# Wheeled inspection robot with a camera lift

**Who and why**
- Operators of process plants and substations, who now send people round to read gauges and find hot joints.
- They run the robots and pay for repairs. Any drive, circuit board or battery must come out with hand tools while the camera lift stays on.

**Job**
- Carry a zoom camera (90 x 50 x 54 mm) and a thermal camera (62 x 44 x 44 mm), plus 1 kg for a gas sensor.
- Aim all round, and from 80° down to 80° up, repeating within 0.2°.
- Set the lenses at any height from 1.0 to 1.5 m, within 10 s. Hold height and aim without power.
- Clear rain from the zoom camera's window.
- Drive at 1.2 m/s and climb 12° ramps. Turn round in a 1.0 m aisle and move sideways along a panel.
- Run 6 h on a 48 V battery.

**Limits**
- Parked, wheels straight: 900 x 500 mm. Lowered: pass under 1.2 m.
- Clear 50 mm cable covers between the wheels.
- Mass 65 kg.
- Level concrete and asphalt; rain and dust.
- Emergency stop to ISO 13850, within 0.5 m from full speed.

**Must fit**
- Lidar: 103 mm across, 72 mm high, one central 1/4-20 screw, two 4 mm pins 88.9 mm apart.
- Existing docks: two contacts 34 mm apart, 276 mm above the floor, at the robot's tail. The robot's contacts must bear 505 N.

**Business**
- 100 a year. Build cost 20,000 dollars, tooling shared in.
- The maker is a mid-sized machine builder with machining, sheet metal, welding, printing, painting and assembly. Its regular suppliers cast, forge, mould, extrude, form plastics, cut gears, make rubber parts and populate boards.

---

**What the aisle and the gauges ask**

The hard demands pull against each other. The lenses must reach 1.5 m, yet the robot must pass under 1.2 m, turn in a 1.0 m aisle and park in 900 x 500 mm. I work with 74 kg including the gas sensor, because my first sum of parts already runs past 65 kg. That is 182 N on each wheel on average. I leave out springs on level floors, so an uneven spot can put the whole weight on two diagonal wheels, 363 N each. With friction of 0.7, each of those can take 254 N sideways.

Four fixed wheels that skid would turn in the aisle, but they can't move sideways along a panel. Car-type steering can do neither. I therefore steer and drive all four wheels, on a 460 mm wheelbase and a 360 mm track. It costs eight motors, but the four corners are alike, which also helps the operator's spares.

A fixed mast at 1.5 m fails the 1.2 m passage. A single telescopic tube on the deck has about 0.6 m of length when the lens is at 1.0 m. After 0.5 m of travel only 0.1 m of overlap is left to hold the aim. Two stages would cure that, but add sliding seals in dust. I choose two arms folding in a Z, whose joints only turn.

**Folding 0.77 m of travel into the length**

The lower arm is 340 mm and points rearward; the upper is 555 mm and comes forward. Two equal arms of 447 mm would put the elbow 545 mm behind the middle, and with 370 mm of hood ahead the robot would be 915 mm long. With unequal arms it is about 808 mm.

Each arm has a tie bar that keeps the next body level. At the elbow two equal gears, 40 teeth of module 2, raise the upper arm with the lower. A second motor there would add weight far out and another drive to repair. The lower arm moves from 3.8° to 76° and the upper from 9.3° to 81.5°. The rise is 340 x (sin 76° - sin 3.8°) + 555 x (sin 81.5° - sin 9.3°) = 767 mm, which takes the lenses from 0.90 to 1.66 m.

Folded is the heaviest position. I estimate 6.8 kg at the wrist on a lever of 0.887 m, which is 59 N m; arms and elbow bring it to about 80 N m. A strain wave reducer rated 40 N m drives a 24-tooth pinion against a sector of a 62-tooth gear, giving 40 x 62 / 24 = 103 N m. The 0.5 N m motor needs only 80 / (160 x 2.58) = 0.19 N m before losses. A 2 N m spring-applied brake on its shaft holds the lift without power. The lower arm's shaft runs in a needle bearing and a double-row ball bearing, one on each side of the sector.

The arms, tower, barrel and elbow case are milled from 6061. At 100 a year, castings would need patterns and still need every bearing seat machined. The gears are 16MnCr5, hobbed and case-hardened; the pivot shafts and pins are 42CrMo4. Each gear sits on a 22 mm hexagon with a retaining compound, so there is no keyway to wear.

**The corners**

The steering axis passes through the middle of the tyre, so turning on the spot only scrubs the contact line: 182 N x 0.7 x 17.5 mm = 2.2 N m, against 16 N m rated. I use a hollow 50:1 strain wave unit because its own bearing carries the corner and its bore passes the wheel's cable. The bearing matters more than the torque. A side skid on two wheels gives 254 N x 0.30 m = 76 N m, which the supplier must confirm.

On a 12° ramp each wheel needs 74 x 9.81 x sin 12° x 0.127 / 4 = 4.8 N m. A 1.4 N m frameless motor through a 9:1 planetary set gives about 12 N m. Stopping from 1.5 m/s in 0.5 s asks about 7 N m. Each wheel's 2 N m brake holds 18 N m at the axle.

The two 6004 bearings of each axle stand side by side, 12 mm between centres, to keep the hub inside the rim. That same skid puts about 3.8 kN on the nearer one, against 5 kN static. That is a factor of 1.3, enough for a rare skid without shock.

Knuckle, leg and housing are milled 6061; hub carrier and motor can are turned. Rim halves are spun from sheet and bolted together, so a solid tyre needn't be forced over a flange.

**Aiming without brakes**

Pan and tilt need self-locking more than speed. A one-start worm with a lead angle of 3.9° gives that, and costs much less than two more strain wave units with brakes. The 0.26 N m stepper yields 0.26 x 50 x 0.4 = 5 N m. Starting a 5.6 kg head to 60°/s in 0.2 s takes about 0.4 N m, and 3 kg of pods hanging 20 mm off the tilt axis takes 0.6 N m; both are within the rated 3 N m. The wheel's 0.04 mm of backlash at 20 mm radius is 0.11°, so the controller approaches each aim from one side, with an encoder on the axis itself.

Pan turns on two 6805 bearings preloaded by a wave spring, with a slip ring below for endless turning. The tilt shaft runs in two 6804 bearings and carries a pod at each end. The wiper's spring arm presses with 0.9 N; at a mean 37 mm, even with friction of 1, that is 0.033 N m against 0.06.

**Body, battery and leads**

An 8 mm aluminium deck carries everything. The 48 V, 20 Ah battery hangs low in the middle, in folded 2 mm sheet. The charging contacts sit on a folded bay at the tail, whose wall is tied to the deck by two tabs. The lidar stands on a turned seat with its screw and pins.

Volume and cost decide the covers. Shell and hood are thermoformed ASA, since 100 a year won't repay large injection moulds. Wheel face, motor dome and steering cap are needed 400 times a year each, so those are moulded. The odd-shaped covers are sintered PA12.

Each threaded lead but the gas sensor's ends in a 10 mm push-in plug that passes the 12 mm bores before its rubber seal goes in. The wheel's lead lies in a loose coil under the steering cap. The head's cable goes up the column, through both arms and the elbow's hollow shaft. From the slip ring a 2 mm lead takes 12 V and CAN on to a sealed M12 socket in the head's cover, for the gas sensor. It is soldered there after threading, and its loop is long enough to lay the cover aside.

**Putting it together and getting back in**

Corners, board boxes, lidar and end bays go on the deck first, then shell and hood. The lift is built on a bench, lowered through the shell and held by six M8 screws from below. The tray with computer, router and rear steering drives slides in through the tail.

For repairs, boards lie behind the side panels, front steering drives under the hood, wheel drives under their domes, the lift's drive behind the barrel's end plate, the stepper drives under the head's cover, the rear steering drives on the tray and the battery under the floor. None of these needs the lift removed.

**Check against the brief**

- Cameras, lidar and dock positions: met. The pods are 80 x 96 mm inside, the lidar's pins 88.9 mm apart, and the contacts 34 mm apart at 230 + 46 = 276 mm. The folded elbow juts 0.11 m past the tail, 0.59 m up; the operators must say whether their docks clear it. Gas sensor: met, its weight is included in the lift's 80 N m. The head's cover is 3 mm plastic, too thin to hold it, so a 4 mm aluminium plate lies on top, under the cover's own four screws, which go into the cheeks. It has four M4 threads, 52 x 60 mm apart, and the sensor's socket is beside it. The sensor may be 110 mm wide, between the pods, and 0.2 m high to pass under 1.2 m. One that tall shows at the edge of a wide view near 80° up, as its top is then about 16° off the cameras' axes.
- Aim: met, pan endless and tilt ±90° in use. Repeat of 0.2°: to be tested, since the raised arms may sway.
- Lens height: met, 0.90 to 1.66 m. Time: met by calculation, 72° at 10°/s in about 7 s. Holding without power: height met by the brake; aim held by the worms, to be tested under vibration.
- Window wiping: to be tested.
- Speed: met, 1.5 m/s with the lift down. Ramp: met on torque. Sideways travel: met, ±95° of steering in use.
- Turning: met, about 0.88 m across the elbow's sweep.
- Running time: to be tested. 960 Wh over 6 h allows 160 W; computer, router and sensors take about 64 W without the gas sensor, and released wheel brakes 40 W.
- Parked size: met, about 808 x 432 mm. Passage: met, about 0.95 m with the head level, 1.01 m at the worst tilt and 1.15 m with a gas sensor 0.2 m high.
- Ground clearance: met on new tyres, 57 mm under the wheel legs. Wear of the 4 mm tread leaves 53 mm, less the tyres' squash, so a wear limit must be worked out.
- Mass: missed. I estimate 73 kg, 12 % over. Can the operators work with that? If not, 8 kg must come out of the solid tyres as well as the milled corners, deck and lift, which are mostly pocketed already; that has to be worked out against load and stiffness.
- Rain and dust: to be tested. Emergency stop: about 0.4 m calculated, to be tested. Its two-channel circuit has a hand reset, as ISO 13850 asks. Its performance level is still to be worked out, and the one button, about 80 mm under the folded arm, must move if it can't be reached freely.
- Dock push: to be tested; I estimate 135 MPa at the tabs' corners against a yield of 160.
- Service: met with hand tools. Bonded in, the wiper's small drive would have to change with its camera's bezel, so two M2 screws hold it there, and the lead to the bonded motor has a plug.
- Volume: suits these processes. Build cost: not costed; the worm drives, thermoformed covers and few moulds serve it, but parts and shared tooling must be priced against 20,000 dollars before release.

Three weak spots remain. A rigid chassis can lift a wheel on a bump; if grip fails there in tests, one axle must pivot. Raised, the robot must keep to 0.5 m/s and off slopes over 5°. The controller caps that speed and keeps the lift down on steeper ground. It also stops the wheels when a raised robot's tilt reaches 2°, and the lift must come down before it drives on. Moving sideways on to a 12° ramp, the robot goes 360 x (sin 5° - sin 2°) / sin 12° = 90 mm further before it leans 5°; from 0.5 m/s, at 3 m/s², it stops in 42 mm, which leaves 0.1 s to react. Going down at 5°, such a stop tips it if its centre of mass is above 180 x 9.81 x cos 5° / (3 + 9.81 x sin 5°) = 456 mm. I have yet to work out that height; if it is more, the braking must be gentler and the speed lower, to stop within the same 90 mm. The model below is still over its mass, and it can't be released until that is settled. The shell behind the lidar stands higher than the middle of its window, so part of the rear view rests on two ultrasonic sensors. As they may miss a person, the robot must turn round instead of reversing, and back up only to dock. Turning swings the elbow through the same hidden space, so both moves must go at a crawl and with a push too weak to injure a person; speed and push have to be set by test.

design.py (build123d, millimetres) builds the pieces and their assembly, and ends with product, the parts list, where each made piece names the folder of its shop programs. Its other words: bodies: what moves as one, the first standing still; joins: how the copies of a body hold; joints: a tree, each at 0 in the pose drawn; stops: copies that meet at the end of a range; loops: pins that close a linkage; couples: gears, screws, belts and cables; rolls: how it runs on the floor; cables: drawn only; order: each copy with the way it comes from, and how far; show: about six seconds of the product at work; along: threaded on before the wire is fixed; yearly: how many are made in a year; spec: the ratings, loads, sizes and flows of such a product; drives: what moves each axis; tools: tool points with their payload. Part 1 of 7:

FILE: design.py
"""Wheeled inspection robot: four steered wheels, a lidar, a Z-folding lift and a pan-tilt head with two cameras.

X is forward, Y left, Z up. Pieces of the chassis, the steering and the head keep their heights over the floor.
Pieces of a wheel lie along its axle, Z outward from the tyre's middle.
"""
import math
from collections import defaultdict
from functools import cache

from build123d import *


# ---------------------------------------------------------------- standards
SCREWS = {"Cap": ("ISO4762", {2: (3.8, 2), 3: (5.5, 3), 4: (7, 4), 5: (8.5, 5), 6: (10, 6), 8: (13, 8)}), "Button": ("ISO7380", {3: (5.7, 1.65), 4: (7.6, 2.2), 5: (9.5, 2.75)}),
          "Tapping": ("TAPPING", {2.9: (5.5, 2.4)})}  # standard, and each size's head
SOCKET = {2: 1.5, 2.9: 2, 3: 2.5, 4: 3, 5: 4, 6: 5, 8: 6}
PITCH = {2: 0.4, 3: 0.5, 4: 0.7, 5: 0.8, 6: 1, 8: 1.25, 10: 1.5}  # ISO metric coarse
CLEAR = {2: 2.4, 3: 3.4, 4: 4.5, 5: 5.5, 6: 6.6, 8: 9}  # ISO 273 medium
COUNTER = {3: 6.5, 4: 8, 5: 10, 6: 11, 8: 15}  # counterbores for ISO 4762 heads
BEARINGS = {"625": (5, 16, 5, 8.5), "6001": (12, 28, 8, 17.1), "6004": (20, 42, 12, 27), "6204": (20, 47, 14, 28.6), "3204": (20, 47, 20.6, 28.6), "NA4905": (25, 42, 18, 30),
            "6801": (12, 21, 5, 14.9), "6804": (20, 32, 7, 23.8), "6805": (25, 37, 7, 28.8)}  # bore, outside, width, inner ring
CLIP_GROOVE, CLIP_T, GROOVE_W = {20: 19, 25: 23.9}, 1.2, 1.3  # DIN 471
INSERT_D, INSERT_L = 5, 8  # brass insert M4
TAPPING_PILOT = 2.3  # for 2.9 mm screws in plastics
CLINCH_HOLE = 6.4  # self-clinching nut M5
DOWEL_D, DOWEL_L, DRIVE_PIN_D, DRIVE_PIN_L, STUD_L = 4, 10, 6, 12, 6  # ISO 2338 pins, and a standoff's stud
LONG_DOWEL_L, LONG_PIN_L = 16, 20
DOWEL_SLIDE, DOWEL_PLAY = 0.5, 0.02  # a dowel's room each way along a slot, and in the two round holes (E7) that slip over a pressed pair
NUT_AF, NUT_H, WASHER = 16, 8.4, (10.5, 20, 2)  # M10, ISO 4032 and ISO 7089
GASKET_T, GASKET_GAP = 1, 0.8  # as cut, and as squeezed
FOAM_T, FOAM_GAP = 2, 1.3  # closed-cell EPDM sponge: as cut, and as squeezed down to its stops
SOCKET_D, SOCKET_DEPTH, PLUG_D, PLUG_L = 9, 4, 10, {"Power plug": 20, "Signal plug": 16}  # keyed, sealed push-in plugs without nuts, as on hub motors
LIDAR_THREAD, LIDAR_PITCH, LIDAR_SCREW_L = 6.35, 1.27, 14.3  # 1/4-20 UNC x 9/16
LEAD_IN = 0.5  # chamfer on seats and shaft ends
BOND = 0.04  # play of a bonded round seat
SLIP, FLOAT = 0.04, 0.2  # play of a pilot, and of a flange that its shaft centres before the screws are tightened
RING_FIT, NEEDLE_FIT = 0.01, 0.05  # interference of an outer ring; a needle bearing's is held by nothing else
JOURNAL_FIT = 0.008  # m5, of a worm in its bearings
DRAFT, CORE_DRAFT = 1, 0.6  # degrees, on moulded walls and on ribs and bosses
DRILL_POINT = 0.3  # of the diameter, at 118 degrees
CENTRE = [(0, 0)]


def polar(r, angle):
    return r * math.cos(math.radians(angle)), r * math.sin(math.radians(angle))


def lean(height, angle=DRAFT):
    return height * math.tan(math.radians(angle))


def ring(pcd, count, start=0):
    return [polar(pcd / 2, start + 360 * k / count) for k in range(count)]


def grid(xs, ys):
    return [(x, y) for x in xs for y in ys]


def both(v):
    return -v, v


def shifted(spots, by):
    return [(x + by[0], y + by[1]) for x, y in spots]


def mirrored(half):
    """A whole outline from its half at +y."""
    return [*half, *[(x, -y) for x, y in reversed(half)]]


# ---------------------------------------------------------------- chassis
WHEELBASE, TRACK = 460, 360
DECK_Z, DECK_T, DECK_HALF = 299, 8, 164
DECK_TOP = DECK_Z + DECK_T
DECK_PLAN = mirrored([(274, 37), (316, 37), (316, 108), (296, 128), (166, 128), (112, DECK_HALF), (-108, DECK_HALF),
                      (-160, 128), (-292, 128), (-312, 76)])
DECK_WINDOWS = [(192, -16, 258, 16), (-128, -44, -28, 44), (-198, -18, -152, 18), (-272, -30, -216, 30), (-186, 64, -146, 82),
                *[(x0, y0 * s, x1, y1 * s) for x0, y0, x1, y1 in ((10, 44, 117, 108), (-130, 74, -26, 110), (-64, 136, 8, 154), (204, 38, 270, 62)) for s in (-1, 1)]]  # cable ways and lightening
SHEET_T, SHEET_R, RELIEF = 2, 2, 1  # bays: thickness, inner bend radius, gap at the corners
BAY_L, BAY_W, BAY_H, BAY_FLANGE = 240, 224, 107, 18
BAY_SCREWS = grid((-96, 0, 96), both(BAY_W / 2 + 11))
BAY_OPENING = (186, 194)
END_BAY_L, END_BAY_W, END_BAY_H, END_BAY_X = 154, 168, 69, 198
END_BAY_FLANGE = 17
END_BAY_SCREWS = grid((-62, 64), both(END_BAY_W / 2 + 10))
END_TAB_Y, END_TAB_SCREWS = 38, grid((END_BAY_L / 2 + 10,), both(72))  # two tabs tie the end wall to the deck
END_BAY_FACE = END_BAY_X + END_BAY_L / 2
BOX_SCREWS, END_BAY_WINDOW = grid(both(36), both(50)), (56, 96)  # a converter on each end bay's floor, which it cools through
NOSE_SCREWS = grid(both(26), (36, 56))  # across, and over the bay's floor
KEY_AT, SWITCH_HOLE, NOSE_CABLE_AT = (-58, 52), 16.2, (0, 46)
BATTERY_BOX_L, BATTERY_BOX_W, BATTERY_BOX_H, BATTERY_BOX_FLANGE = 208, 196, 67, 19  # its flanges point fore and aft
BATTERY_BOX_SCREWS = grid(both(70), both(BATTERY_BOX_W / 2 + 11))
KEYHOLE_D, KEYHOLE_SLIDE = 10, 9  # the box hangs on its four loosened screws
BATTERY, BATTERY_BEVEL = (180, 170, 160), 4
BATTERY_SCREWS = grid(both(68), both(68))
BAY_Z = DECK_Z - BAY_H
BATTERY_Z = BAY_Z - BATTERY_BOX_H + SHEET_T

# Computer, router and the rear steering drives ride on a tray that draws out through the tail
TRAY_T, TRAY_PLAN = 4, mirrored([(-8, 26), (6, 34), (6, 61), (0, 67), (-311, 67)])
TRAY_TOP = DECK_TOP + TRAY_T
TRAY_WINDOWS = [(-132, -52, -18, 52), (-212, -33, -148, 33), (-265, -57, -220, 57)]
TRAY_SCREWS, TRAY_STUDS, TRAY_STUD, TRAY_PLAY = grid((-305,), both(14)), grid((-2,), both(47)), (7, 11, 2.7), 0.2  # DIN 923 M5: shoulder, head and its height
COMPUTER, COMPUTER_AT, COMPUTER_SCREWS, COMPUTER_EAR = (130, 110, 50), (-75, 0), grid(both(50), both(61)), 4.5
COMPUTER_SOCKETS = dict(zip(("control", "lidar", "router", "depth camera", "supply"), grid((-54,), range(-40, 41, 20))))
ROUTER, ROUTER_AT, ROUTER_SCREWS = (76, 72, 26), (-180, 0), grid((0,), both(42))
ROUTER_SOCKETS = dict(zip(("antenna", "computer", "head", "supply"), grid((-22,), range(-27, 28, 18))))
# Each board stands in a sealed box behind a side panel. X runs along the box, Y up from the deck, Z outward
BOX, BOX_AT, BOX_WALL, BOX_CORNER, BOX_LID_T = (154, 104, 48), (73, 72), 2, 11, 3
BOX_GASKET_W, BOX_STOP_D = 6, 5.4
BOX_LID_SCREWS, BOX_EARS, BOX_EAR = grid(both(73), (4, 100)), grid(both(87.5), (14,)), (17, 4, 24)
ENTRY_L, ENTRY_W, ENTRY_Y = 132, 12, 10.5  # the slot in its back
BOARD, BOARD_T, BOARD_Y, BOARD_Z, BOARD_SCREWS = (130, 78), 1.6, 59, 8, grid(both(61), both(35))
FUSE_AT = (-41, -9)
# each lead's diameter and its plug's place on the board, in their order along the slot
POWER_PLUGS = {"contactor out": (5, (-58, 4.4)), "contactor back": (5, (-58, 11.6)), "front left": (6, (-44, 30)), "front right": (6, (-22, 30)),
               "battery minus": (5, (-41.6, 3)), "battery plus": (5, (-34.4, 3)), "24 V converter": (5, (27, -3)), "key": (3, (-18, -29)), "control": (6, (34, -32)),
               "release": (3, (-4, -29)), "12 V converter": (6, (35, -16)), "dock": (5, (-22, -4.5)), "socket": (5, (0, -4.5)), "router": (3, (50, -32)),
               "network": (4, (58, 12.5)), "lift": (6, (0, 30)), "head": (6, (53, 3)), "computer": (5, (58, -16)), "rear right": (6, (22, 30)), "rear left": (6, (44, 30))}
CONTROL_PLUGS = {"stop": (4, (-47, 33)), "reset": (3, (-34, 33)), "rear left sonar": (2, (-48, -34)), "rear right sonar": (2, (-34, -34)), "left microphone": (2, (-18, -34)),
                 "right microphone": (2, (-8, -34)), "computer": (3, (6, 33)), "lift encoder": (3, (19, 33)), "left speaker": (3, (46, -22)), "right speaker": (3, (56, -22)),
                 "power": (6, (42, 32)), "battery": (3, (5, -34)), "left contactor": (3, (-22, 32)), "right contactor": (3, (-9, 32)), "left sonar": (2, (20, -34)),
                 "front sonar": (2, (34, -34)), "right sonar": (2, (48, -34))}
# Servo drives: case, screws, thickness under their heads, and each socket's plug, the way it faces, its face and its place there
DRIVE_EAR = 3
WHEEL_DRIVE = dict(size=(52, 38, 16), screws=grid(both(21), (-6,)), ear=16, ridge=(1, 37), sockets={
    "supply": ("Power plug", "+y", 19, (0, 20)), "motor": ("Power plug", "-y", 1, (18, 30)), "brake": ("Signal plug", "-y", 1, (0, 30)), "encoder": ("Signal plug", "-y", 1, (-18, 30))})
STEER_DRIVE = dict(size=(60, 24, 28), screws=grid((0,), both(16)), ear=DRIVE_EAR, sockets={
    "motor": ("Power plug", "+y", 12, (-20, 19)), "encoder": ("Signal plug", "+y", 12, (0, 19)), "wheel": ("Power plug", "+y", 12, (20, 19)), "supply": ("Power plug", "+z", 28, (0, 0))})
LIFT_DRIVE = dict(size=(64, 22, 20), screws=[(17, 15), (-17, -15)], ear=DRIVE_EAR, sockets={
    name: (plug, "+y", 11, (u, 14)) for name, plug, u in (("motor", "Power plug", -25.5), ("service", "Signal plug", -8.5), ("feedback", "Signal plug", 8.5), ("supply", "Power plug", 25.5))})
CONTACTOR, CONTACTOR_AT, CONTACTOR_SCREWS = (30, 36, 46), grid((133,), both(19)), grid(both(20), (0,))
STEER_DRIVE_AT = (-58, 35)  # from its axle, and from the robot's middle
LIDAR_X, LIDAR_Z, LIDAR_D, LIDAR_H, LIDAR_BASE, LIDAR_CAP = 238, 409, 103, 72, 9, 18
SEAT_D, SEAT_TOP_D, SEAT_H, SEAT_T = 124, 116, 28, 7
LIDAR_POSTS, LIDAR_PINS, LIDAR_CABLE = grid(both(26), both(26)), grid((0,), both(44.45)), (-36, 0)  # the lidar's pins lie 3.5 inch apart
LIDAR_POST_L = LIDAR_Z - SEAT_T - DECK_TOP

CONVERTER, READER_POST_AF, LIDAR_POST_AF = (96, 116, 32), 5.5, 8
CHARGER, BATTERY_PLUG_AT, STEER_ENCODER = (58, 66, 34), (60, -68), (76, 26)
BATTERY_LEADS = {"battery minus": -7, "battery plus": 0, "battery": 7}  # their places across its plug

# ---------------------------------------------------------------- body covers
# x, then half width and height of the deck's edge, of the shoulder and of the belly
SKIN = [(-330, 58, 382, 88, 371, 97, 350), (-288, 70, 403, 106, 390, 115, 364), (-235, 78, 425, 114, 407, 123, 370),
        (-195, 84, 441, 118, 419, 125, 371), (-150, 92, 453, 131, 428, 150, 368), (-100, 104, 454, 145, 431, 173, 366),
        (-40, 110, 454, 150, 432, 178, 366), (30, 110, 454, 149, 432, 178, 366), (90, 100, 453, 140, 432, 173, 366),
        (140, 84, 445, 126, 429, 157, 370), (200, 76, 423, 114, 405, 125, 374), (255, 72, 403, 117, 386, 124, 358),
        (316, 68, 380, 122, 358, 127, 332), (376, 66, 357, 122, 346, 127, 322)]
SKIN_LOW, SKIN_DRAFT, SKIN_BLEND, SKIN_STEPS = 270, 1.5, 16, 25
WALL, SEAM, SHELL_PROUD = 3, 1, 2
SKIRT_Z, HOOD_LOW, SHELL_REAR, TAIL_END, TAIL_LOW = 291, 342, -278, -326, 310
PANEL_EDGE = [(-31, SKIRT_Z), (-48, 370), (10, 427), (122, 427), (173, 409), (174.5, HOOD_LOW), (142, HOOD_LOW), (90, SKIRT_Z)]
# x, then the waist crease's height and how far it stands out, the upper hollow's height and depth, and the lower hollow's depth
PANEL = [(-52, 365, 0.5, 376, 1, 1), (-20, 363, 3, 376, 3, 3), (30, 363, 5, 380, 7, 6), (85, 368, 5, 389, 8, 6), (135, 366, 4, 386, 6, 3), (178, 369, 0.5, 385, 1, 1)]
PANEL_STEPS, PANEL_HOLLOW_Z, PANEL_HOLLOW_R = 12, 335, (60, 20)
HOOD_EDGE = mirrored([(143, 80), (127, 104), (45, 134), (22, 143), (22, 200), (400, 200)])
NOSE_PLAN = mirrored([(370, 70), (316, 131), (250, 200), (-400, 200)])
ARCH_EDGE = [(-101, SKIRT_Z), (-138, 354), (-162, 362), (-400, 362)]
BOW_POST_L, GUTTER_POST_L = 110, 130  # standoffs
HOOD_SCREWS, HOOD_SCREW_POST = grid((308,), both(96)), 55
HOOD_POSTS, SHELL_POSTS, GUTTER_POSTS = grid((154,), both(106)), grid((-148,), both(112)), grid((98,), both(24))
TAIL_POSTS, POST_D, COVER_POST_AF = grid((-301,), both(80)), 12, 7
COVER_SCREWS = HOOD_POSTS + SHELL_POSTS + GUTTER_POSTS
SHELL_SCREW_X, PANEL_SCREW_X, PANEL_FOOT = -84, 84, (24, 138)
SIDE_SCREW_Z, SIDE_BOSS, SHELL_SCREW_Y, SHELL_FLANK = DECK_Z + DECK_T / 2, 4, 178, 118
FORM_DRAFT, FORM_R, DIMPLE_D, ROUTED_R = 15, 5, 16, 4  # of what is formed into the skin, and of the corners that are cut in it
SIDE_BLOCK = (18, 10)  # bonded in behind each side screw
BOW_W, BOW_T, GLUE_LINE, SHELL_BOW_KNEE, HOOD_BOW_KNEE = 14, 2, 0.1, (-168, 62), (164, 80)  # ribs that are bonded across shell and hood, and carry their posts
SHELL_BOW_T = 6  # it carries the plinth and the rear of the shell
GUTTER_SIDES, GUTTER_FLANGE, GUTTER_Z, GUTTER_FALL, GUTTER_HALF = (4, -6), 14, 434, 3, 140  # from the hood's edge; it falls 3 degrees to each side
HOOD_SLOTS, HOOD_SLOT = [(308, -40), (318, -20), (312, 48), (330, -58), (344, -28), (350, -62)], (12, 6)  # microphone and air ports
SILL_SECTION = [(116, 236), (166, 236), (185, 258), (185, 276), (176, 290), (116, 290)]
SILL_SIDE = [(-104, 290), (-104, 250), (-96, 230), (128, 230), (134, 244), (92, 290)]
SILL_POSTS, SILL_SLOTS, SILL_SLOT = [(-78, 152), (76, 152)], grid((-87, 96), (243,)), (10, 4)
PLINTH_Z, PLINTH_TOP, PLINTH_STEP, PLINTH_HALF = 462, 535, 522, 55
PLINTH_PLAN = mirrored([(86, 31), (79, 41), (2, PLINTH_HALF), (-116, PLINTH_HALF), (-165, 44), (-206, 16)])
PLINTH_SIDE = [(-220, 400), (14, 400), (14, PLINTH_STEP), (-12, PLINTH_TOP), (-220, PLINTH_TOP)]
SPINE_HALF = 60
SPINE_SIDE = [(-118, 400), (-118, 498), (-172, 498), (-232, 452), (-262, 440), (SHELL_REAR, 429), (SHELL_REAR, 400)]
PLINTH_POSTS = [*grid((-4,), both(36)), *grid((-145,), both(34))]
PLATFORM_PLAN = mirrored([(77, 26), (70, 35), (2, 47), (-156, 47)])  # raised under the plinth, so that rain runs round the shell's two openings
PLINTH_OPENING, COLUMN_OPENING, ANTENNA_HOLE = (-128, -30, -14, 30), 75, 12.4
PLINTH_BEVEL, PLINTH_SEAM_X, PLINTH_PORT = 2, -116, (17, 513)
GRILLE, GRILLE_AT, GRILLE_T, GRILLE_SCREWS = (104, 66), (-58, 495), 1.5, grid(both(47), both(28))
MESH, MESH_WEB, MESH_COUNT = (7, 13), 1.6, (12, 4)
SPEAKER_D, SPEAKER_RIM = 54, 2
MIC_AT = (-134, 488)
STOP_X, ANTENNA_AT, ANTENNA_Z, ANTENNA_PAD, ANTENNA_SEAT, ANTENNA_D, ANTENNA_L = -184, (-232, -76), 436, 28, 3, 20, 124
NOSE, NOSE_Z, NOSE_CHAMFER = (65, 68, 80), 260, 6
SONAR_D, SONAR_FRONT_Z, SONAR_SIDE = 20, 280, (42, 290)
TAIL_SONARS, TAIL_BUTTONS = {"left": (70, 340), "right": (-70, 340)}, {"Reset button": (-20, 350), "Brake release button": (20, 350)}
DEPTH_CAMERA, DEPTH_CAMERA_Z, DEPTH_CAMERA_SCREWS = (20, 52, 24), 320, 22

# ---------------------------------------------------------------- steering
STEER_PLAN = [(23, 46), (-23, 46), (-50, 14), (-50, -22), (-32, -50), (32, -50), (50, -22), (50, 14)]
STEER_LOW, STEER_SEAT, BAND_LOW, BAND_TOP, TOWER_TOP = 300, 317.5, 325, 333, 377
BAND_PROUD, STEER_TOWER_D = 4, 74
CAP_SKIRT, CAP_SHOULDER, CAP_TOP, CAP_BEVEL, CAP_WALL = 345, 397, 410, 11, 2.5
CAP_EAR, CAP_SCREWS = 3, grid(both(20), (-61,))
STEER_ARM_W, STEER_ARM_L, STEER_BOLTS, STEER_BOLT_SEAT = 64, 108, grid(both(22), (-76, -98)), 325
STEER_DOWELS, CABLE_GROOVE = grid(both(22), (-87,)), 22
STEER_RANGE, STOP_LUG_R, STOP_LUG_W, STOP_LUG_TOP, STOP_PLAY = 100, 43.5, 6, 305, 0.3
# hollow strain wave units: flange, its thickness, bolt circle, screw, body, depth under the seat, output face over it, length,
# bore, shaft, output face, its bolt circle, its threads with their size and depth, input end, its bolt circle
STEER_REDUCER = dict(od=84, ft=7, pcd=74, m=3, body=64, depth=28.5, out=20, length=56.5, bore=19, shaft=24, face=54, face_pcd=40, face_holes=12, face_m=3, face_thread=4.5, end=32, end_pcd=25.5)
LIFT_REDUCER = dict(od=95, ft=8, pcd=84, m=3, body=74, depth=25.5, out=19, length=51.5, bore=21, shaft=26, face=62, face_pcd=46, face_holes=8, face_m=4, face_thread=6, end=34, end_pcd=27.5)
REDUCER_HOLES, REDUCER_SCREWS = 12, 6
# frameless motors: outside, stack, length over the windings, stator's bore, rotor's bore, bare rim
SMALL_MOTOR = dict(od=60, stack=10, length=19, gap=43, bore=33, rim=1.8)
LARGE_MOTOR = dict(od=85, stack=13, length=24, gap=63, bore=51, rim=2.2)
AIR_GAP, SLOTS, POLES = 0.6, 18, 20
HALL_BOARD, HALL_GAP = 2.5, 1  # the small motor's sensor board stands over the windings on the lead's side, clear of the housing
STEER_OUT = STEER_SEAT - STEER_REDUCER["out"]
STEER_IN = STEER_OUT - 1 + STEER_REDUCER["length"]
STEER_STATOR_Z, STEER_HUB_TOP = 357, 369
TUBE_D, TUBE_BORE, TUBE_FOOT_D, TUBE_LOW, TUBE_SHOULDER, TUBE_RING_Z, TUBE_TOP = 17, 12, 15, 288, 295.5, 373.5, 379
BUSH_L, BUSH_FLANGE, SQUEEZE, SEAL_SQUEEZE = 8, 1, 0.4, 1.2  # rubber cable bushes and seals
GROMMET_D, CLIP_RISE, CORNER_LANE, CORNER_GRIP_Y = 16, 10, BAND_LOW + 3, -64
CORNER_CABLES = {"motor": (5, -7), "encoder": (3, -1), "wheel": (6, 6)}  # diameter, and place in the groove
MOTOR_NOTCH_W, MOTOR_NOTCH_Z = 14, 368  # the steering motor's lead leaves its tower here
COIL_R, COIL_Z, COIL_TURNS, COIL_FREE = 30, (387, 400), 1.75, 3  # the wheel's lead under the cap: radius, first and last height, eighths of a turn that follow the leg
STEER_ENCODER_SCREWS = grid(both(33), (0,))
KNUCKLE_W, KNUCKLE_LOW, KNUCKLE_FLOOR, KNUCKLE_GROOVE = 68, 272, 8, 12
LEG_BOLTS, LEG_DOWELS = grid(both(24), (278.5, 290.5)), grid(both(13), (284.5,))

# ---------------------------------------------------------------- wheel
TYRE_D, TYRE_W, TREAD_BLOCKS, TREAD_DEPTH, TYRE_GRIP = 254, 70, 36, 4, 2.2  # the tyre is stretched over its rim
AXLE_Z = TYRE_D / 2
RIM_D, RIM_SEAT_D, RIM_T, RIM_R, RIM_PILOT = 204, 196, 3, 6, 30
SPOKES, RIM_PCD, WHEEL_PCD = 5, 160, 54
RIM_CLEAR, RIM_NUTS, WHEEL_BOLTS = ring(RIM_PCD, SPOKES, 90), ring(RIM_PCD, SPOKES, 270), ring(WHEEL_PCD, SPOKES)
RIM_WINDOWS, RIM_WINDOW_D, DRUM_HOLES, DRUM_HOLE_D = ring(112, 2 * SPOKES), 28, ring(32, 6, 30), 12.5  # lightening
AXLE_BORE, AXLE_HOLES, AXLE_HOLE_D = 12, ring(WHEEL_PCD - 2, SPOKES, 180 / SPOKES), 12  # lightening
FACE_D, FACE_BACK, FACE_FLOOR, FACE_POST, FACE_POST_D, FACE_WALL = 188, 20, 23, 3, 14, 2.5
LEG_D, LEG_IN, LEG_OUT, LEG_TOP = 140, -75, -40, 169
CAN_D, CAN_FLANGE_D, CAN_SEAT, CAN_FLANGE_T, CAN_FLOOR, CAN_END = 93, 132, -67, 6, -93.5, -100
HUB_SCREWS, DOME_SCREWS = ring(116, 4, 45), ring(116, 3, 30)
CAN_HOLES, CAN_HOLE_D = [polar(57, 90 + side * angle) for side in (-1, 1) for angle in (9, 27, 78, 98, 118, 158)], 13  # lightening
WHEEL_STATOR_Z, MOTOR_BEARING_Z = -87, -71
LEAD_HOLE_D, LEAD_HOLE_R, LEAD_R, WHEEL_LEAD_ANGLE, LIFT_LEAD_ANGLE = 12, 35, 38, 72, -10  # a motor's plug passes before the brake covers half the hole
PLANETARY_D, PLANETARY_Z, PLANETARY_L, PLANETARY_SCREWS, WHEEL_RATIO = 76, -43, 20, ring(68, 4, 0), 9
SUN_D, SUN_Z, SUN_L, STUB_D, STUB_FLAT = 12, -62.5, 8, 8, 3
HUB_FLANGE_T, HUB_NOSE_D, HUB_END, HUB_SHOULDER, SEAL_D, SEAL_OD, SEAL_W = 5, 54, -11.5, -19, 25, 37, 7
AXLE_END, AXLE_FLATS, AXLE_FLATS_Z, AXLE_FLANGE_D, AXLE_FLANGE_T = -53, 16, -46, 70, 7
BRAKE_D, BRAKE_L, BRAKE_SCREWS, ENCODER_T = 70, 16, ring(63, 3, 30), 3.5
DOME_POST_D, DOME_FLOOR = 12, 3
DOME_END, DOME_R, DOME_WALL, DOME_RIM = -125, 25, 2.5, LEG_IN - FOAM_GAP
# The wheel's drive lies in a room in the leg, which the dome's guard shuts
LEG_ROOM, LEG_FLOOR, LEG_WALL = [(x, y) for y, x in mirrored([(70, 29), (121, 29), (141, 9), (161, 9)])], -48, 5
WHEEL_DRIVE_Y, LEG_CABLE_Y, DRAIN_W = 94, 152, 3
GUARD_LID, GUARD_H, GUARD_TOP, GUARD_SLOPE, GUARD_SCREWS = 4, 13.5, 122, 4, grid(both(28.5), (139.5,))

# ---------------------------------------------------------------- lift
LOWER_L, LOWER_ANGLE, UPPER_L, UPPER_ANGLE = 340, 10, 555, 15.5
LIFT_RANGE = (-6.2, 66)  # from the rest pad to the stop pin
REST_PAD, REST_PAD_X = (84, 16, 12), 426  # under the upper tie bar
STOP_PIN_D, STOP_PIN_FIT, STOP_PIN_R, STOP_PIN_PROUD = 8, 0.025, 38, 8  # in the lift gear
OFFSET_X, OFFSET_Z = 40, 66  # from a tie bar's pivot to its arm's
SHOULDER_TIE = (-11, 590)
SHOULDER = (SHOULDER_TIE[0] + OFFSET_X, SHOULDER_TIE[1] + OFFSET_Z)
ELBOW_TIE = shifted([polar(LOWER_L, 180 - LOWER_ANGLE)], SHOULDER_TIE)[0]
ELBOW = (ELBOW_TIE[0], ELBOW_TIE[1] + OFFSET_Z)
ELBOW_FRONT, ELBOW_REAR = shifted([(OFFSET_X, 0), (-OFFSET_X, 0)], ELBOW)
WRIST_TIE = shifted([polar(UPPER_L, UPPER_ANGLE)], ELBOW_TIE)[0]
WRIST = (WRIST_TIE[0] - OFFSET_X, WRIST_TIE[1] + OFFSET_Z)
MODULE, PINION_TEETH, GEAR_TEETH, ELBOW_TEETH, BACKLASH = 2, 24, 62, 40, 0.1
PRESSURE_ANGLE, MESH_ANGLE, SECTOR_TEETH, SECTOR_HUB_D, SECTOR_HOLES, SECTOR_HOLE_D = 20, -41, 17, 40, [polar(41, angle) for angle in both(29)], 16
SECTOR_ANGLE = MESH_ANGLE + 5 * 360 / GEAR_TEETH  # the lift gear is a sector, whose middle tooth lies five above the mesh
ELBOW_GEAR_HOLES, ELBOW_GEAR_HOLE_D = ring(48, 6, 30), 16  # lightening
MOTOR_AT = shifted([polar(MODULE * (PINION_TEETH + GEAR_TEETH) / 2, MESH_ANGLE)], SHOULDER)[0]
COLUMN_X, COLUMN_D, COLUMN_WAIST, COLUMN_BORE, COLUMN_TOP, COLUMN_CAP = 34, 72, 50, 42, 545, 12
COLUMN_FOOT, COLUMN_BOLTS, COLUMN_TOP_BOLTS = 24, ring(58, 6, 0), ring(30, 4, 45)
COLUMN_DOWELS, COLUMN_TOP_DOWELS = ring(58, 2, 30), ring(54, 2)
COLUMN_CABLE_D, COLUMN_CABLES = 18, {"lift": (6, (2, -4.2)), "head": (6, (-4, 2)), "encoder": (3, (3.6, 4.4))}  # diameter, and place in the bore
COLUMN_RING, COLUMN_GROOVE_D, COLUMN_GROOVE_Z, COLUMN_PLAY = (67, 3), 68, (513, 516.8), 1  # O-ring against the plinth
BARREL_D, BARREL_NEAR, BARREL_FAR, BARREL_WEB, BARREL_ROOM_D = 108, -75, 19, (-32.5, -26), 97
BARREL_SOLE, BARREL_FOOT, BARREL_RIB_H, CUTTER_R = (50, 112), (-2, COLUMN_TOP, 70, 566), 3, 6.5
BARREL_RIBS = [(40, 12), (-14, 10)]  # angle and width
END_PLATE_T, END_PLATE_SCREWS = 6, ring((BARREL_D + BARREL_ROOM_D) / 2, 4, BARREL_RIBS[0][0])
BARREL_DOWELS, LIFT_LEAD_R = ring(86, 2, 135), 40  # the dowels carry the tower's torque
LIFT_STATOR_Y, LIFT_DRIVE_Z, BARREL_CABLE = -19, 24, (-60, 596)
SWITCH_COVER = [(-52, -16), (26, -7), (30, -30), (10, -54), (-52, -54)]
SWITCH_COVER_T, SWITCH_COVER_EAR, SWITCH_COVER_SCREWS, SWITCH_AT = 10, 2.5, [(-39, -10), (-18, -8), (19, -4)], (3, 4)
SWITCH_BLOCK, SWITCH_BLOCK_T = [(25, -7), (42, -7), (42, -30), (29, -30)], 7
TOWER_PLAN = [(-16, 711), (74, 711), (120, 643), (98, 560), (26, 574), (-28, 604), (-28, 674)]
TOWER_ROOM_D, TOWER_RING, TOWER_FACE, TOWER_SEAT, TOWER_FLOOR, TOWER_RIM, TOWER_LID = 96, (64, 37), 40, 27, 44, 72.5, 84.5
TOWER_SCREWS, TOWER_DOWELS = [(-9, 703), (52, 705), (31, 582), (-22, 628)], [(3, 705), (16, 585)]
RIB_SCREWS = [polar(BARREL_D / 2 - 2, angle) for angle, _ in BARREL_RIBS]  # through the tower's lid
SHOULDER_BEARING_Y, GEAR_W, SPACER_W, PINION_FLANGE_D, PINION_FLANGE_T, PINION_HUB_D = 34.5, 16, 3, 56, 4.5, 36
GEAR_Y = SHOULDER_BEARING_Y + BEARINGS["NA4905"][2] + SPACER_W
TOWER_BOSS = GEAR_Y + GEAR_W + SPACER_W + BEARINGS["3204"][2]
LIFT_OUTPUT_Y, LIFT_ENCODER_T = TOWER_SEAT + LIFT_REDUCER["out"], 9
SHAFT_D, SHAFT_BORE, SHAFT_FLANGE_D, SHAFT_COLLAR_D, SHAFT_PCD, DRIVE_PIN_PCD, SHAFT_TAIL = 25, 12, 44, 28.5, 33, 35, 4
HEX_AF, HEX_D, HEX_PLAY, TAIL_D, TAIL_COLLAR_D = 22, 24.5, 0.04, 20, 23.5  # each gear sits on a hexagon
ELBOW_R, ELBOW_NEAR, ELBOW_FLOOR, ELBOW_RIM, ELBOW_FAR, ELBOW_GEAR_W = 48, -32, -23, -7, 2, 14
ELBOW_BOSS = ELBOW_NEAR + BEARINGS["6805"][2] - BEARINGS["6204"][2]
ELBOW_SCREWS, ELBOW_DOWELS = [(0, 38), (-26, -49), (26, -49)], grid(both(12), (41.5,))
LOWER_ARM_Y, LOWER_ARM_H, ARM_RECESS, ARM_GRIP, ARM_SEAM_X = (4, 30), 50, 5, 14, 294
LOWER_COVER_T, LOWER_COVER_SCREWS, LOWER_ENTRY_X, LOWER_EXIT_X = 2, grid((40, 155, 270), both(21)), 284, 76
UPPER_ARM_Y, UPPER_ARM_H, UPPER_RECESS, UPPER_LEAD_DEPTH, UPPER_EXIT_X, UPPER_EXIT_D = (-74, -50), 44, 3, 13, 397, 17
ARM_FLOOR, LOWER_CLIPS, UPPER_CLIPS = 4, (116, 250), (100, 360)
UPPER_COVER_T, UPPER_COVER_H, UPPER_COVER_STATIONS, UPPER_WALL = 12, 44, (34, 268, 502), 5
UPPER_COVER_SCREWS = grid(UPPER_COVER_STATIONS, both(18))
BAR_T, LOWER_BAR_Y, UPPER_BAR_Y, LOWER_BAR_H, UPPER_BAR_H, EYE_GAP = 20, -53, -74, 40, 37, 1
BAR_POCKETS, BAR_RIB, BAR_POCKET_W, BAR_POCKET_DEPTH = 3, 6, 13, 14
PIN_D, PIN_HEAD_D, PIN_HEAD_T, PIN_COLLAR_D, PIN_HOLES = 12, 36, 4, 17, ring(16, 6)
PIN_SEAT, WRIST_SEAT, PIN_NECK, PIN_THREAD, NUT_ROOM_D = 18, 8, 2.5, 11, 26
CARRIER_TOP, CARRIER_HALF, CARRIER_FRONT, CARRIER_BOSS_D, CARRIER_COVER_T = 898, 35, 196, 36, 13
CARRIER_SIDE = [(CARRIER_FRONT, CARRIER_TOP), (140, CARRIER_TOP), (120, 880), (120, 842), (170, 779), (CARRIER_FRONT, 779)]
CARRIER_ROOM, CARRIER_ROOM_X, CARRIER_CABLE_Z = (-29, 810, 29, 886), 150, 852
CARRIER_NICHE, CARRIER_NICHE_X = (-29, 840, 29, 880), 128
CARRIER_PLATE, CARRIER_PLATE_T = [(130, 883), (193, 883), (193, 797), (176, 797), (130, 838)], 3
CARRIER_SEAM = [(206, CARRIER_TOP), (206, 840), (196, 817)]
CARRIER_SCREWS, CARRIER_SCREW_SEAT = [*grid(both(28), (807,)), (0, 892)], 3

# ---------------------------------------------------------------- head
PAN_X, TILT_X, TILT_Z = 170, -35, 992  # the tilt axis lies behind the pan axis, and so high that wiper and sun hoods pass over the upper arm
SPINDLE_D, SPINDLE_FLANGE, SPINDLE_SCREWS, SPINDLE_BORE, SPINDLE_TOP = 64, 7, ring(48, 4, 45), 14, 969
SLIP_RING_D, SLIP_RING_L, SLIP_RING_FLANGE = 22, 26, 30
NECK_LOW, PAN_BEARING_Z, BASE_Z, BASE_TOP, HEAD_TOP = 907, 917, 931, 937, 1042
# The wave spring preloads the pan bearings: 2 mm short of its free height it gives 150 N, and 117 N if rings, groove and clip open its room by 0.44
WAVE_T, WAVE_FITTED, WAVE_FREE, WAVE_DRAWN, WAVES, WAVE_TURNS = 0.45, 4, 6, 4.3, 5, 5
HEAD_FRONT, HEAD_REAR, HEAD_HALF, HEAD_CHAMFER, CHEEK_T, CHEEK_X = 65, -112, 56, 14, 8, (-106, 51)
CHEEK_SCREWS = grid((-92, 40), both(HEAD_HALF - CHEEK_T / 2))
CHEEK_POCKETS, CHEEK_SKIN, CHEEK_TOP = [(-98, 951, -61, 1023), (-9, 951, 45, 1009)], 3, HEAD_TOP - WALL - GASKET_GAP
CHEEK_DOWELS = grid((TILT_X,), both(HEAD_HALF - CHEEK_T / 2))
SENSOR_PLATE_T, SENSOR_SCREWS, SENSOR_SOCKET = 4, grid((-52, 0), both(30)), (42, 0)  # for the gas sensor, on the head's cover
NECK_TOP_HALF, NECK_LOW_HALF, NECK_SCREWS = 45, 38, [(30, -24), (30, 24), (-7, -31)]
WORM_CENTRES, WORM_REACH, WORM_RATIO, BRACKET_T, BRACKET_L, BRACKET_AXIS = 26, 37, 50, 4, 23, 21.5
WORM_END, SUPPORT_W, SUPPORT_T, SUPPORT_SCREWS = 51, 20, 7, 5
WORM_MODULE, WORM_D, WORM_L, WORM_COLLAR_D, WORM_ROOT_W, WORM_WHEEL_W, WORM_WHEEL_HUB, WORM_HUB_D = 0.8, 13.5, 16, 7.5, 0.53, 8, 10, 30  # one start, right-handed
WORM_HELIX = math.degrees(math.asin(WORM_MODULE / (WORM_D - 2 * WORM_MODULE)))  # under 4 degrees: it locks itself
WORM_WHEEL_MODULE = WORM_MODULE / math.cos(math.radians(WORM_HELIX))  # square to the wheel's axis
WORM_LEAD, WORM_ROOT_D = math.pi * WORM_WHEEL_MODULE, WORM_D - 4.5 * WORM_MODULE
COUPLING_D, COUPLING_Z, COUPLING_HUB, COUPLING_DISC, COUPLING_TENON, COUPLING_SCREW = 12, 10.5, 5.5, 3, (3, 1.2), 4.5  # Oldham; its middle, and each set screw from there
STEPPER_SHAFT_D, STEPPER_SHAFT_L, STEPPER_FLAT = 5, 9, 2
STEPPER_W, STEPPER_L, STEPPER_PILOT, STEPPER_SCREWS, BRACKET_SCREWS = 42, 34, 22, grid(both(15.5), both(15.5)), (7, 17)  # NEMA 17
PAN_WORM_Z, TILT_WORM_Z = BASE_TOP + BRACKET_AXIS, TILT_Z - WORM_CENTRES
PAN_WHEEL_SEAT = PAN_WORM_Z - WORM_WHEEL_W / 2 - WORM_WHEEL_HUB
HEAD_DRIVE, HEAD_DRIVE_AT, HEAD_DRIVE_SCREWS = (44, 30, 12), (16, 1021), grid(both(26), (0,))
HEAD_DRIVE_SOCKETS = {"motor": (-15, 0), "supply": (0, 0), "encoder": (15, 0)}
HEAD_RING_D, HEAD_RING_T, HEAD_READER, READER_SCREWS, READER_PLUG = 34, 4, (12, -13, 35, 13), grid((30,), both(9)), (20, 0)  # ring encoders on both axes
PAN_READER_RISE, TILT_READER_RISE = 30, 12
HEAD_SWITCH, HEAD_SWITCH_AT, HEAD_SWITCH_SCREWS = (32, 34, 14), (-88, 22), grid((0,), both(21))
HEAD_SWITCH_SOCKETS = {"slip ring": (-10, 10), "left": (-4, -2), "right": (-10, -11)}
TILT_D, TILT_COLLAR_D, TILT_BORE, TILT_HALF, TILT_FLAT = 20, 23, 12, 71, 9
TILT_RANGE, TILT_STOP_R, TILT_STOP_Y, TILT_SLOT, TILT_SLOT_W = 95, 21, 43, (8, 22), 11
TILT_RING, TILT_GROOVE_D, TILT_GROOVE = (17, 1.5), 17.6, (58.5, 60.5)  # O-ring in each pod's hub
POD_Y, POD_W, POD_H, POD_R, POD_WALL, POD_CORNER = 102, 84, 100, 10, 2, 16
POD_CHAMFER, POD_CHAMFER_R, POD_BOSS_D = (22, 19), 5, 9  # across and up, along the two outer edges
POD_RIB_W, POD_RIB_T, BEZEL_BEVEL = 8, 4, 1.5
POD_REAR, POD_FRONT, BEZEL_L, BEZEL_WALL, BACK_T = -73, 46, 45, 10, 8
POD_SCREWS, POD_HUB_SCREWS, POD_HUB_D, POD_HUB_T, POD_HUB_NOSE = mirrored([(-35, 43), (27, 36)]), ring(35, 4, 45), 44, 10, 26
WINDOW_D, GLASS_D, GLASS_T, GLASS_SUNK = 48, 54, 2, 3
CAMERA_SCREWS, CAMERA_FLANGE, ZOOM_CAMERA, THERMAL_CAMERA = grid(both(31), both(12)), 4, (90, 50, 54), (62, 44, 44)
CAMERA_SOCKETS, POD_CLIP_X = {"supply": (0, 10), "wiper": (0, -10)}, -34  # in a camera's back
WIPER_AT, WIPER_MOTOR_D, WIPER_MOTOR_L, WIPER_GAP, WIPER_PRESS = (-16, -35), 12, 36, 1, 0.3
WIPER_W, WIPER_CRANK, WIPER_BLADE, WIPER_SWEEP, WIPER_STOP_R = 4, 12, (10, 64), 80, 10  # the blade parks upright beside the glass
WIPER_HUB_D, WIPER_HUB_L, WIPER_LUG_W, WIPER_LUG_T, WIPER_LUG_ANGLE, WIPER_PCD, WIPER_BACK = 13, 7, 5, 3.5, 135, 8, (2, 4)
# The arm is a leaf spring, bent 5 degrees (4 mm at its tip) further than it sits: it presses the blade's middle with 0.9 N, and 0.3 of end float changes that by 0.15 N
WIPER_T, WIPER_ROOT, WIPER_BEND_R, WIPER_BEND, WIPER_FREE, WIPER_HOLD = 0.4, 9, 2, 3, 5, 52
WIPER_ANGLE, WIPER_LEAF = math.degrees(math.atan2(WIPER_HOLD, -WIPER_CRANK)), math.hypot(WIPER_HOLD, WIPER_CRANK) - WIPER_ROOT
WIPER_RING, WIPER_DRIVE, WIPER_DRIVE_AT = (3, 1), (18, 12, 22), (6, -41)
WIPER_DRIVE_SCREWS, WIPER_DRIVE_EAR, WIPER_DRIVE_PLUGS = grid(both(12), (0,)), 1.5, (4, -5.5)  # the plugs' places across it: the camera's lead, and the motor's
WIPER_SHAFT_D, WIPER_FLAT, WIPER_THREAD = 3, 1, 3.2  # the gear motor's D shaft, and the thread in the blade's holder
SUN_HOOD_X, SUN_HOOD_T, SUN_HOOD_R, SUN_HOOD_GAP, SUN_HOOD_SKIRT, SUN_HOOD_LIP = (-102, 88), 1.5, 12, 2, 25, 16
SUN_HOOD_SWEEP, SUN_HOOD_SWEEP_R, SUN_HOOD_SCREWS = 76, 26, grid((-60, 20), (0,))


# ================================================================ sketches and features
PLANES = {"z": Plane.XY, "y": Plane.XZ, "x": Plane.YZ}  # spots are (x, y), (x, z) and (y, z)
WAYS = {"x": Vector(1, 0, 0), "y": Vector(0, 1, 0), "z": Vector(0, 0, 1)}


def point(spot, level, axis="z"):
    return PLANES[axis].from_local_coords(spot) + WAYS[axis] * level


def polygon(points, r=0):
    with BuildSketch(mode=Mode.PRIVATE) as sketch:
        with BuildLine():
            FilletPolyline(*points, radius=r, close=True) if r else Polyline(*points, close=True)
        make_face()
    return sketch.sketch


def rect(x0, y0, x1, y1, r=0):
    return polygon([(x0, y0), (x1, y0), (x1, y1), (x0, y1)], r)


def plate(w, h, r=0):
    return rect(-w / 2, -h / 2, w / 2, h / 2, r)


def discs(spots, d):
    with BuildSketch(mode=Mode.PRIVATE) as sketch:
        with Locations(*spots):
            Circle(d / 2)
    return sketch.sketch


def hull(*circles):
    """The outline round circles (spot, radius), given counter-clockwise."""
    pairs = list(zip(circles, [*circles[1:], circles[0]]))
    normals = [math.degrees(math.atan2(q[1] - p[1], q[0] - p[0]) - math.acos((r - s) / math.dist(p, q))) for (p, r), (q, s) in pairs]
    on = lambda centre, r, angle: shifted([polar(r, angle)], centre)[0]
    with BuildSketch(mode=Mode.PRIVATE) as sketch:
        with BuildLine():
            for k, ((p, r), (q, s)) in enumerate(pairs):
                a, b = normals[k - 1], normals[k]
                ThreePointArc(on(p, r, a), on(p, r, a + (b - a) % 360 / 2), on(p, r, b))
                Line(on(p, r, b), on(q, s, b))
        make_face()
    return sketch.sketch


def slot(p, q, w):
    return hull((p, w / 2), (q, w / 2))


def dowel_slot(first, second, d):
    """The second dowel's slot points at the first one's hole: it clocks the piece, and leaves their distance free."""
    angle = math.degrees(math.atan2(second[1] - first[1], second[0] - first[0]))
    return slot(*shifted([polar(reach, angle) for reach in both(DOWEL_SLIDE)], second), d + SLIP)


def arc_slot(r, first, last, w):
    with BuildSketch(mode=Mode.PRIVATE) as sketch:
        SlotArc(Edge.make_circle(r, start_angle=first, end_angle=last), w)
    return sketch.sketch


def blended(r, *shapes, hollow=False):
    """The shapes as one, with the radius that a cutter leaves in the corners between them."""
    with BuildSketch(mode=Mode.PRIVATE) as sketch:
        for shape in shapes:
            add(shape)
        face = sketch.face()
        inside = lambda v: sum(face.is_inside(Vector(v) + Vector(polar(0.2, a + 1))) for a in range(0, 360, 10))
        fillet([v for v in sketch.vertices() if (inside(v) < 17 if hollow else inside(v) > 19)], r)
    return sketch.sketch

def grown(points, by):
    """A polygon's corners, with every side moved outward."""
    sense = math.copysign(1, sum(p[0] * q[1] - q[0] * p[1] for p, q in zip(points, [*points[1:], points[0]])))
    out = []
    for p, q, r in zip([points[-1], *points], points, [*points[1:], points[0]]):
        a, b = (Vector(v[1] - u[1], u[0] - v[0]).normalized() * sense for u, v in ((p, q), (q, r)))
        move = (a + b) * (by / (1 + a.dot(b)))
        out.append((q[0] + move.X, q[1] + move.Y))
    return out


def laid(shape, level, axis="z"):
    return Pos(WAYS[axis] * level) * (PLANES[axis].location * shape)


def pad(shape, a, b, axis="z", mode=Mode.ADD):
    """Extrudes a sketch from level a to level b."""
    return extrude(laid(shape, a, axis), amount=b - a, dir=WAYS[axis], mode=mode)


def pocket(shape, a, b, axis="z"):
    pad(shape, a, b, axis, Mode.SUBTRACT)


def boss(spots, d, a, b, axis="z"):
    pad(discs(spots, d), a, b, axis)


def bore(spots, d, a, b, axis="z"):
    pocket(discs(spots, d), a, b, axis)


def cones(spots, d, a, b, angle=DRAFT, mode=Mode.ADD):
    """Round bosses or holes with draft, d across at level a."""
    add([Solid.make_cone(d / 2, d / 2 - lean(abs(b - a), angle), abs(b - a), Plane(point(s, a), z_dir=(0, 0, b - a))) for s in spots], mode=mode)


def seat(spots, d, a, b, axis="z"):
    """A fitting bore with a lead-in at level a."""
    bore(spots, d, a, b, axis)
    add([Solid.make_cone(d / 2 + LEAD_IN, d / 2, LEAD_IN, Plane(point(s, a, axis), z_dir=WAYS[axis] * math.copysign(1, b - a))) for s in spots], mode=Mode.SUBTRACT)


def tapped(spots, m, a, b, axis="z", blind=True):
    """A thread from level a to level b; a blind one is drilled deeper for the tap's lead."""
    bore(spots, m, a, b, axis)
    if blind:
        bore(spots, round(m - PITCH[m], 1), b, b + math.copysign(2 * PITCH[m], b - a), axis)


def reamed(spots, d, a, b, axis="z"):
    """A blind dowel hole from level a to level b, and the drill's point under it."""
    bore(spots, d, a, b, axis)
    add([Solid.make_cone(d / 2, 0, DRILL_POINT * d, Plane(point(s, b, axis), z_dir=WAYS[axis] * math.copysign(1, b - a))) for s in spots], mode=Mode.SUBTRACT)


def counterbored(spots, m, top, bearing, end, axis="z"):
    bore(spots, COUNTER[m], top, bearing, axis)
    bore(spots, CLEAR[m], bearing, end, axis)


def turned(*corners, mode=Mode.ADD):
    """Revolves corners (diameter, z) about Z; a third number chamfers that corner."""
    spots, points = [Vector(c[0] / 2, c[1]) for c in corners], []
    for k, (spot, corner) in enumerate(zip(spots, corners)):
        beside = (spots[k - 1], spots[(k + 1) % len(spots)])
        points += [spot + (other - spot).normalized() * corner[2] for other in beside] if len(corner) > 2 else [spot]
    revolve(laid(polygon(points), 0, "y"), Axis.Z, mode=mode)


def tube(inside, outside, a, b, edge=0.0):
    edges = (edge,) if edge else ()
    turned((inside, a, *edges), (outside, a, *edges), (outside, b, *edges), (inside, b, *edges))


def groove(d, z):
    """A circlip's groove, from z upward."""
    turned((CLIP_GROOVE[d], z), (d + 1, z), (d + 1, z + GROOVE_W), (CLIP_GROOVE[d], z + GROOVE_W), mode=Mode.SUBTRACT)


def lofted(*levels, mode=Mode.ADD):
    """Flat faces between outlines (points, z)."""
    loft([laid(polygon(points), z).face() for points, z in levels], ruled=True, mode=mode)


def gear_outline(teeth, module=MODULE):
    """Involute teeth, with a tooth on +X."""
    pitch, size = module * teeth / 2, module / MODULE
    base, tip, root = pitch * math.cos(math.radians(PRESSURE_ANGLE)), pitch + module, pitch - 1.25 * module
    involute = lambda r: math.degrees(math.tan(t := math.acos(min(base / r, 1))) - t)
    half = lambda r: 90 / teeth - math.degrees(BACKLASH * size / 2 / pitch) + involute(pitch) - involute(r)
    radii = [root + 0.9 * size + (tip - root - 0.9 * size) * k / 4 for k in range(5)]
    foot, heel = (half(radii[0]) + math.degrees(run * size / root) for run in (0.55, 0.16))
    with BuildSketch(mode=Mode.PRIVATE) as sketch:
        with BuildLine():
            for k in range(teeth):
                at = 360 * k / teeth
                for side in (-1, 1):
                    Spline(polar(root, at + side * foot), polar(root + 0.3 * size, at + side * heel), *[polar(r, at + side * half(r)) for r in radii])
                ThreePointArc(polar(tip, at - half(tip)), polar(tip, at), polar(tip, at + half(tip)))
                ThreePointArc(polar(root, at + foot), polar(root, at + 180 / teeth), polar(root, at + 360 / teeth - foot))
        make_face()
    return sketch.sketch


# ================================================================ body covers: shell and hood are thermoformed and routed, the others laser-sintered
def skin_row(x, rows=SKIN):
    """The skin's sizes at x, on curves through its rows that never overshoot them."""
    k = max(0, min(len(rows) - 2, sum(row[0] <= x for row in rows) - 1))
    rate = lambda j, i: (rows[j + 1][i] - rows[j][i]) / (rows[j + 1][0] - rows[j][0])

    def slope(j, i):
        p, q = rate(max(j - 1, 0), i), rate(min(j, len(rows) - 2), i)
        return 2 * p * q / (p + q) if p * q > 0 else 0

    h = rows[k + 1][0] - rows[k][0]
    t = (x - rows[k][0]) / h
    return [(1 + 2 * t) * (1 - t) ** 2 * rows[k][i] + t * (1 - t) ** 2 * h * slope(k, i) + t * t * (3 - 2 * t) * rows[k + 1][i] + t * t * (t - 1) * h * slope(k + 1, i) for i in range(1, len(rows[0]))]


@cache
def skin(proud=0.0):
    """The whole body as one solid, larger or smaller all round."""
    sections = []
    for k in range(SKIN_STEPS):
        x = SKIN[0][0] + (SKIN[-1][0] - SKIN[0][0]) * k / (SKIN_STEPS - 1)
        deck, top, shoulder, high, belly, mid = [v + proud * (math.hypot(1, ahead - v) - 1) for v, ahead in zip(skin_row(x), skin_row(x + 1))]  # square to the slope
        half = [(belly + lean(mid - SKIN_LOW, SKIN_DRAFT), SKIN_LOW), (belly, mid), (shoulder, high), (deck, top)]
        points = grown([*half, *[(-y, z) for y, z in reversed(half)]], proud)
        with BuildLine(Plane.YZ.offset(x), mode=Mode.PRIVATE) as section:
            FilletPolyline(*points, radius=SKIN_BLEND + proud)
            Line(points[-1], points[0])
        sections.append(section.wire())
    return Solid.make_loft(sections)


def skin_posts(spots, low, proud):
    """Posts from level low up into a cover's wall or the strip under it, each with the hole of a brass insert."""
    with BuildPart(mode=Mode.PRIVATE) as posts:
        boss(spots, POST_D, low, 500)
        add(skin(proud - WALL / 2), mode=Mode.INTERSECT)
        bore(spots, INSERT_D, low, low + INSERT_L + 3)
    return posts.part


def formed(outline, level, reach, inset):
    """A flat with drafted sides that reach so far up or down from it; inset gives the sheet's other face."""
    way = math.copysign(1, reach)
    face = Plane((0, 0, level + way * inset), z_dir=(0, 0, -way))
    with BuildPart(mode=Mode.PRIVATE) as step:
        pad(outline(-lean(inset, 45 - FORM_DRAFT / 2)), face.origin.Z, level + reach)
        draft(step.faces().filter_by(Axis.Z, reverse=True), face, FORM_DRAFT)
        fillet(step.edges().group_by(Axis.Z)[0 if way > 0 else -1], FORM_R - inset)
    return step.part


def lining(plan, proud, thick=BOW_T):
    """A strip that lies against a cover's inside."""
    with BuildPart(mode=Mode.PRIVATE) as strip:
        pad(plan, 400, 470)
        add(skin(proud - WALL - GLUE_LINE), mode=Mode.INTERSECT)
        add(skin(proud - WALL - thick), mode=Mode.SUBTRACT)
    return strip.part


def bow(spots, knee, proud, thick):
    spine, low = mirrored([knee, spots[1]]), DECK_TOP + BOW_POST_L
    add(lining(sum((slot(p, q, BOW_W) for p, q in (spine[:2], spine[2:])), slot(spine[0], spine[3], BOW_W)), proud, thick))
    add(skin_posts(spots, low, proud - WALL))
    bore(spots, INSERT_D, low, low + INSERT_L + 0.5)


def make_shell_bow():
    with BuildPart() as rib:
        bow(SHELL_POSTS, SHELL_BOW_KNEE, SHELL_PROUD, SHELL_BOW_T)
    return rib.part


def make_hood_bow():
    with BuildPart() as rib:
        bow(HOOD_POSTS, HOOD_BOW_KNEE, 0, BOW_T)
    return rib.part


def seam_band(behind, ahead):
    """Along the hood's edge, between two distances from it."""
    return polygon(grown(HOOD_EDGE, behind)) - polygon(grown(HOOD_EDGE, ahead)) & rect(0, -GUTTER_HALF, LIDAR_X, GUTTER_HALF)


def gutter_body(inset):
    (behind, ahead), by, floor = GUTTER_SIDES, BOW_T - inset, GUTTER_Z - BOW_T + inset
    with BuildPart(mode=Mode.PRIVATE) as body:
        pad(seam_band(behind + by, ahead - by), 400, 470)
        pad(polygon([(0, floor), *[(y, z) for z, y in mirrored([(floor - lean(200, GUTTER_FALL), 200), (480, 200)])]]), 0, LIDAR_X, "x", Mode.INTERSECT)
    return body.part


def make_seam_gutter():
    """Bonded under the shell's edge. The hood laps on to its lip, and what comes through the seam runs off outside the board boxes."""
    behind = GUTTER_SIDES[0]
    arms = lambda start, wide: [rect(x + start, y - wide / 2, HOOD_EDGE[0][0] - behind - BOW_T / 2, y + wide / 2) for x, y in GUTTER_POSTS]
    with BuildPart() as gutter:
        add(gutter_body(0))
        add(gutter_body(BOW_T), mode=Mode.SUBTRACT)
        for web in arms(POST_D / 2 - BOW_T, POST_D / 2):
            pad(web, DECK_TOP + GUTTER_POST_L, 470)
        add(skin(-WALL), mode=Mode.INTERSECT)
        add(lining(seam_band(GUTTER_FLANGE, behind) + arms(-BOW_W / 2, BOW_W), SHELL_PROUD))
        add(skin_posts(GUTTER_POSTS, DECK_TOP + GUTTER_POST_L, SHELL_PROUD - WALL))
    return gutter.part


def make_side_block():
    """Its face follows the curve of the shell's flank."""
    (long, high), top = SIDE_BLOCK, SIDE_SCREW_Z + SIDE_BLOCK[1] / 2
    flank = lambda u: max(spot.Y for spot, _ in skin(SHELL_PROUD - WALL).find_intersection_points(Axis((SHELL_SCREW_X + u, 0, top), WAYS["y"])))
    reach = [(u, flank(u) - DECK_HALF) for u in (-long / 2, 0, long / 2)]
    with BuildPart() as block:
        with BuildSketch():
            with BuildLine():
                ThreePointArc(*reach)
                Polyline(reach[-1], (long / 2, 0), (-long / 2, 0), reach[0])
            make_face()
        extrude(amount=high / 2, both=True)
        bore(CENTRE, CLEAR[4], 0, 20, "y")
    return block.part


def panel_room():
    return polygon(grown([(PANEL_EDGE[0][0] + 9, 250), *PANEL_EDGE[1:5], (PANEL_EDGE[5][0], 250)], SEAM), ROUTED_R)


def hood_room():
    return polygon(grown(HOOD_EDGE, SEAM), ROUTED_R)


def shell_body(inset):
    """The skin with the plinth's platform and the antenna's pad."""
    platform, antenna = lambda by: polygon(grown(PLATFORM_PLAN, by), 10 + by), lambda by: discs([ANTENNA_AT], ANTENNA_PAD + 2 * by)
    with BuildPart(mode=Mode.PRIVATE) as body:
        add(skin(SHELL_PROUD - inset))
        add([formed(platform, PLINTH_Z, -20, inset), formed(antenna, ANTENNA_Z, -30, inset)])
        fillet(body.edges(Select.NEW), WALL + inset)
    return body.part


def shell_arch():
    """What is cut away behind the flank."""
    return polygon([(ARCH_EDGE[0][0], 250), *ARCH_EDGE, (ARCH_EDGE[-1][0], 250)], ROUTED_R)


def side_recess():
    return slot((SHELL_SCREW_X, SIDE_SCREW_Z), (SHELL_SCREW_X + 4, SIDE_SCREW_Z + 12), COUNTER[4] + 0.5)
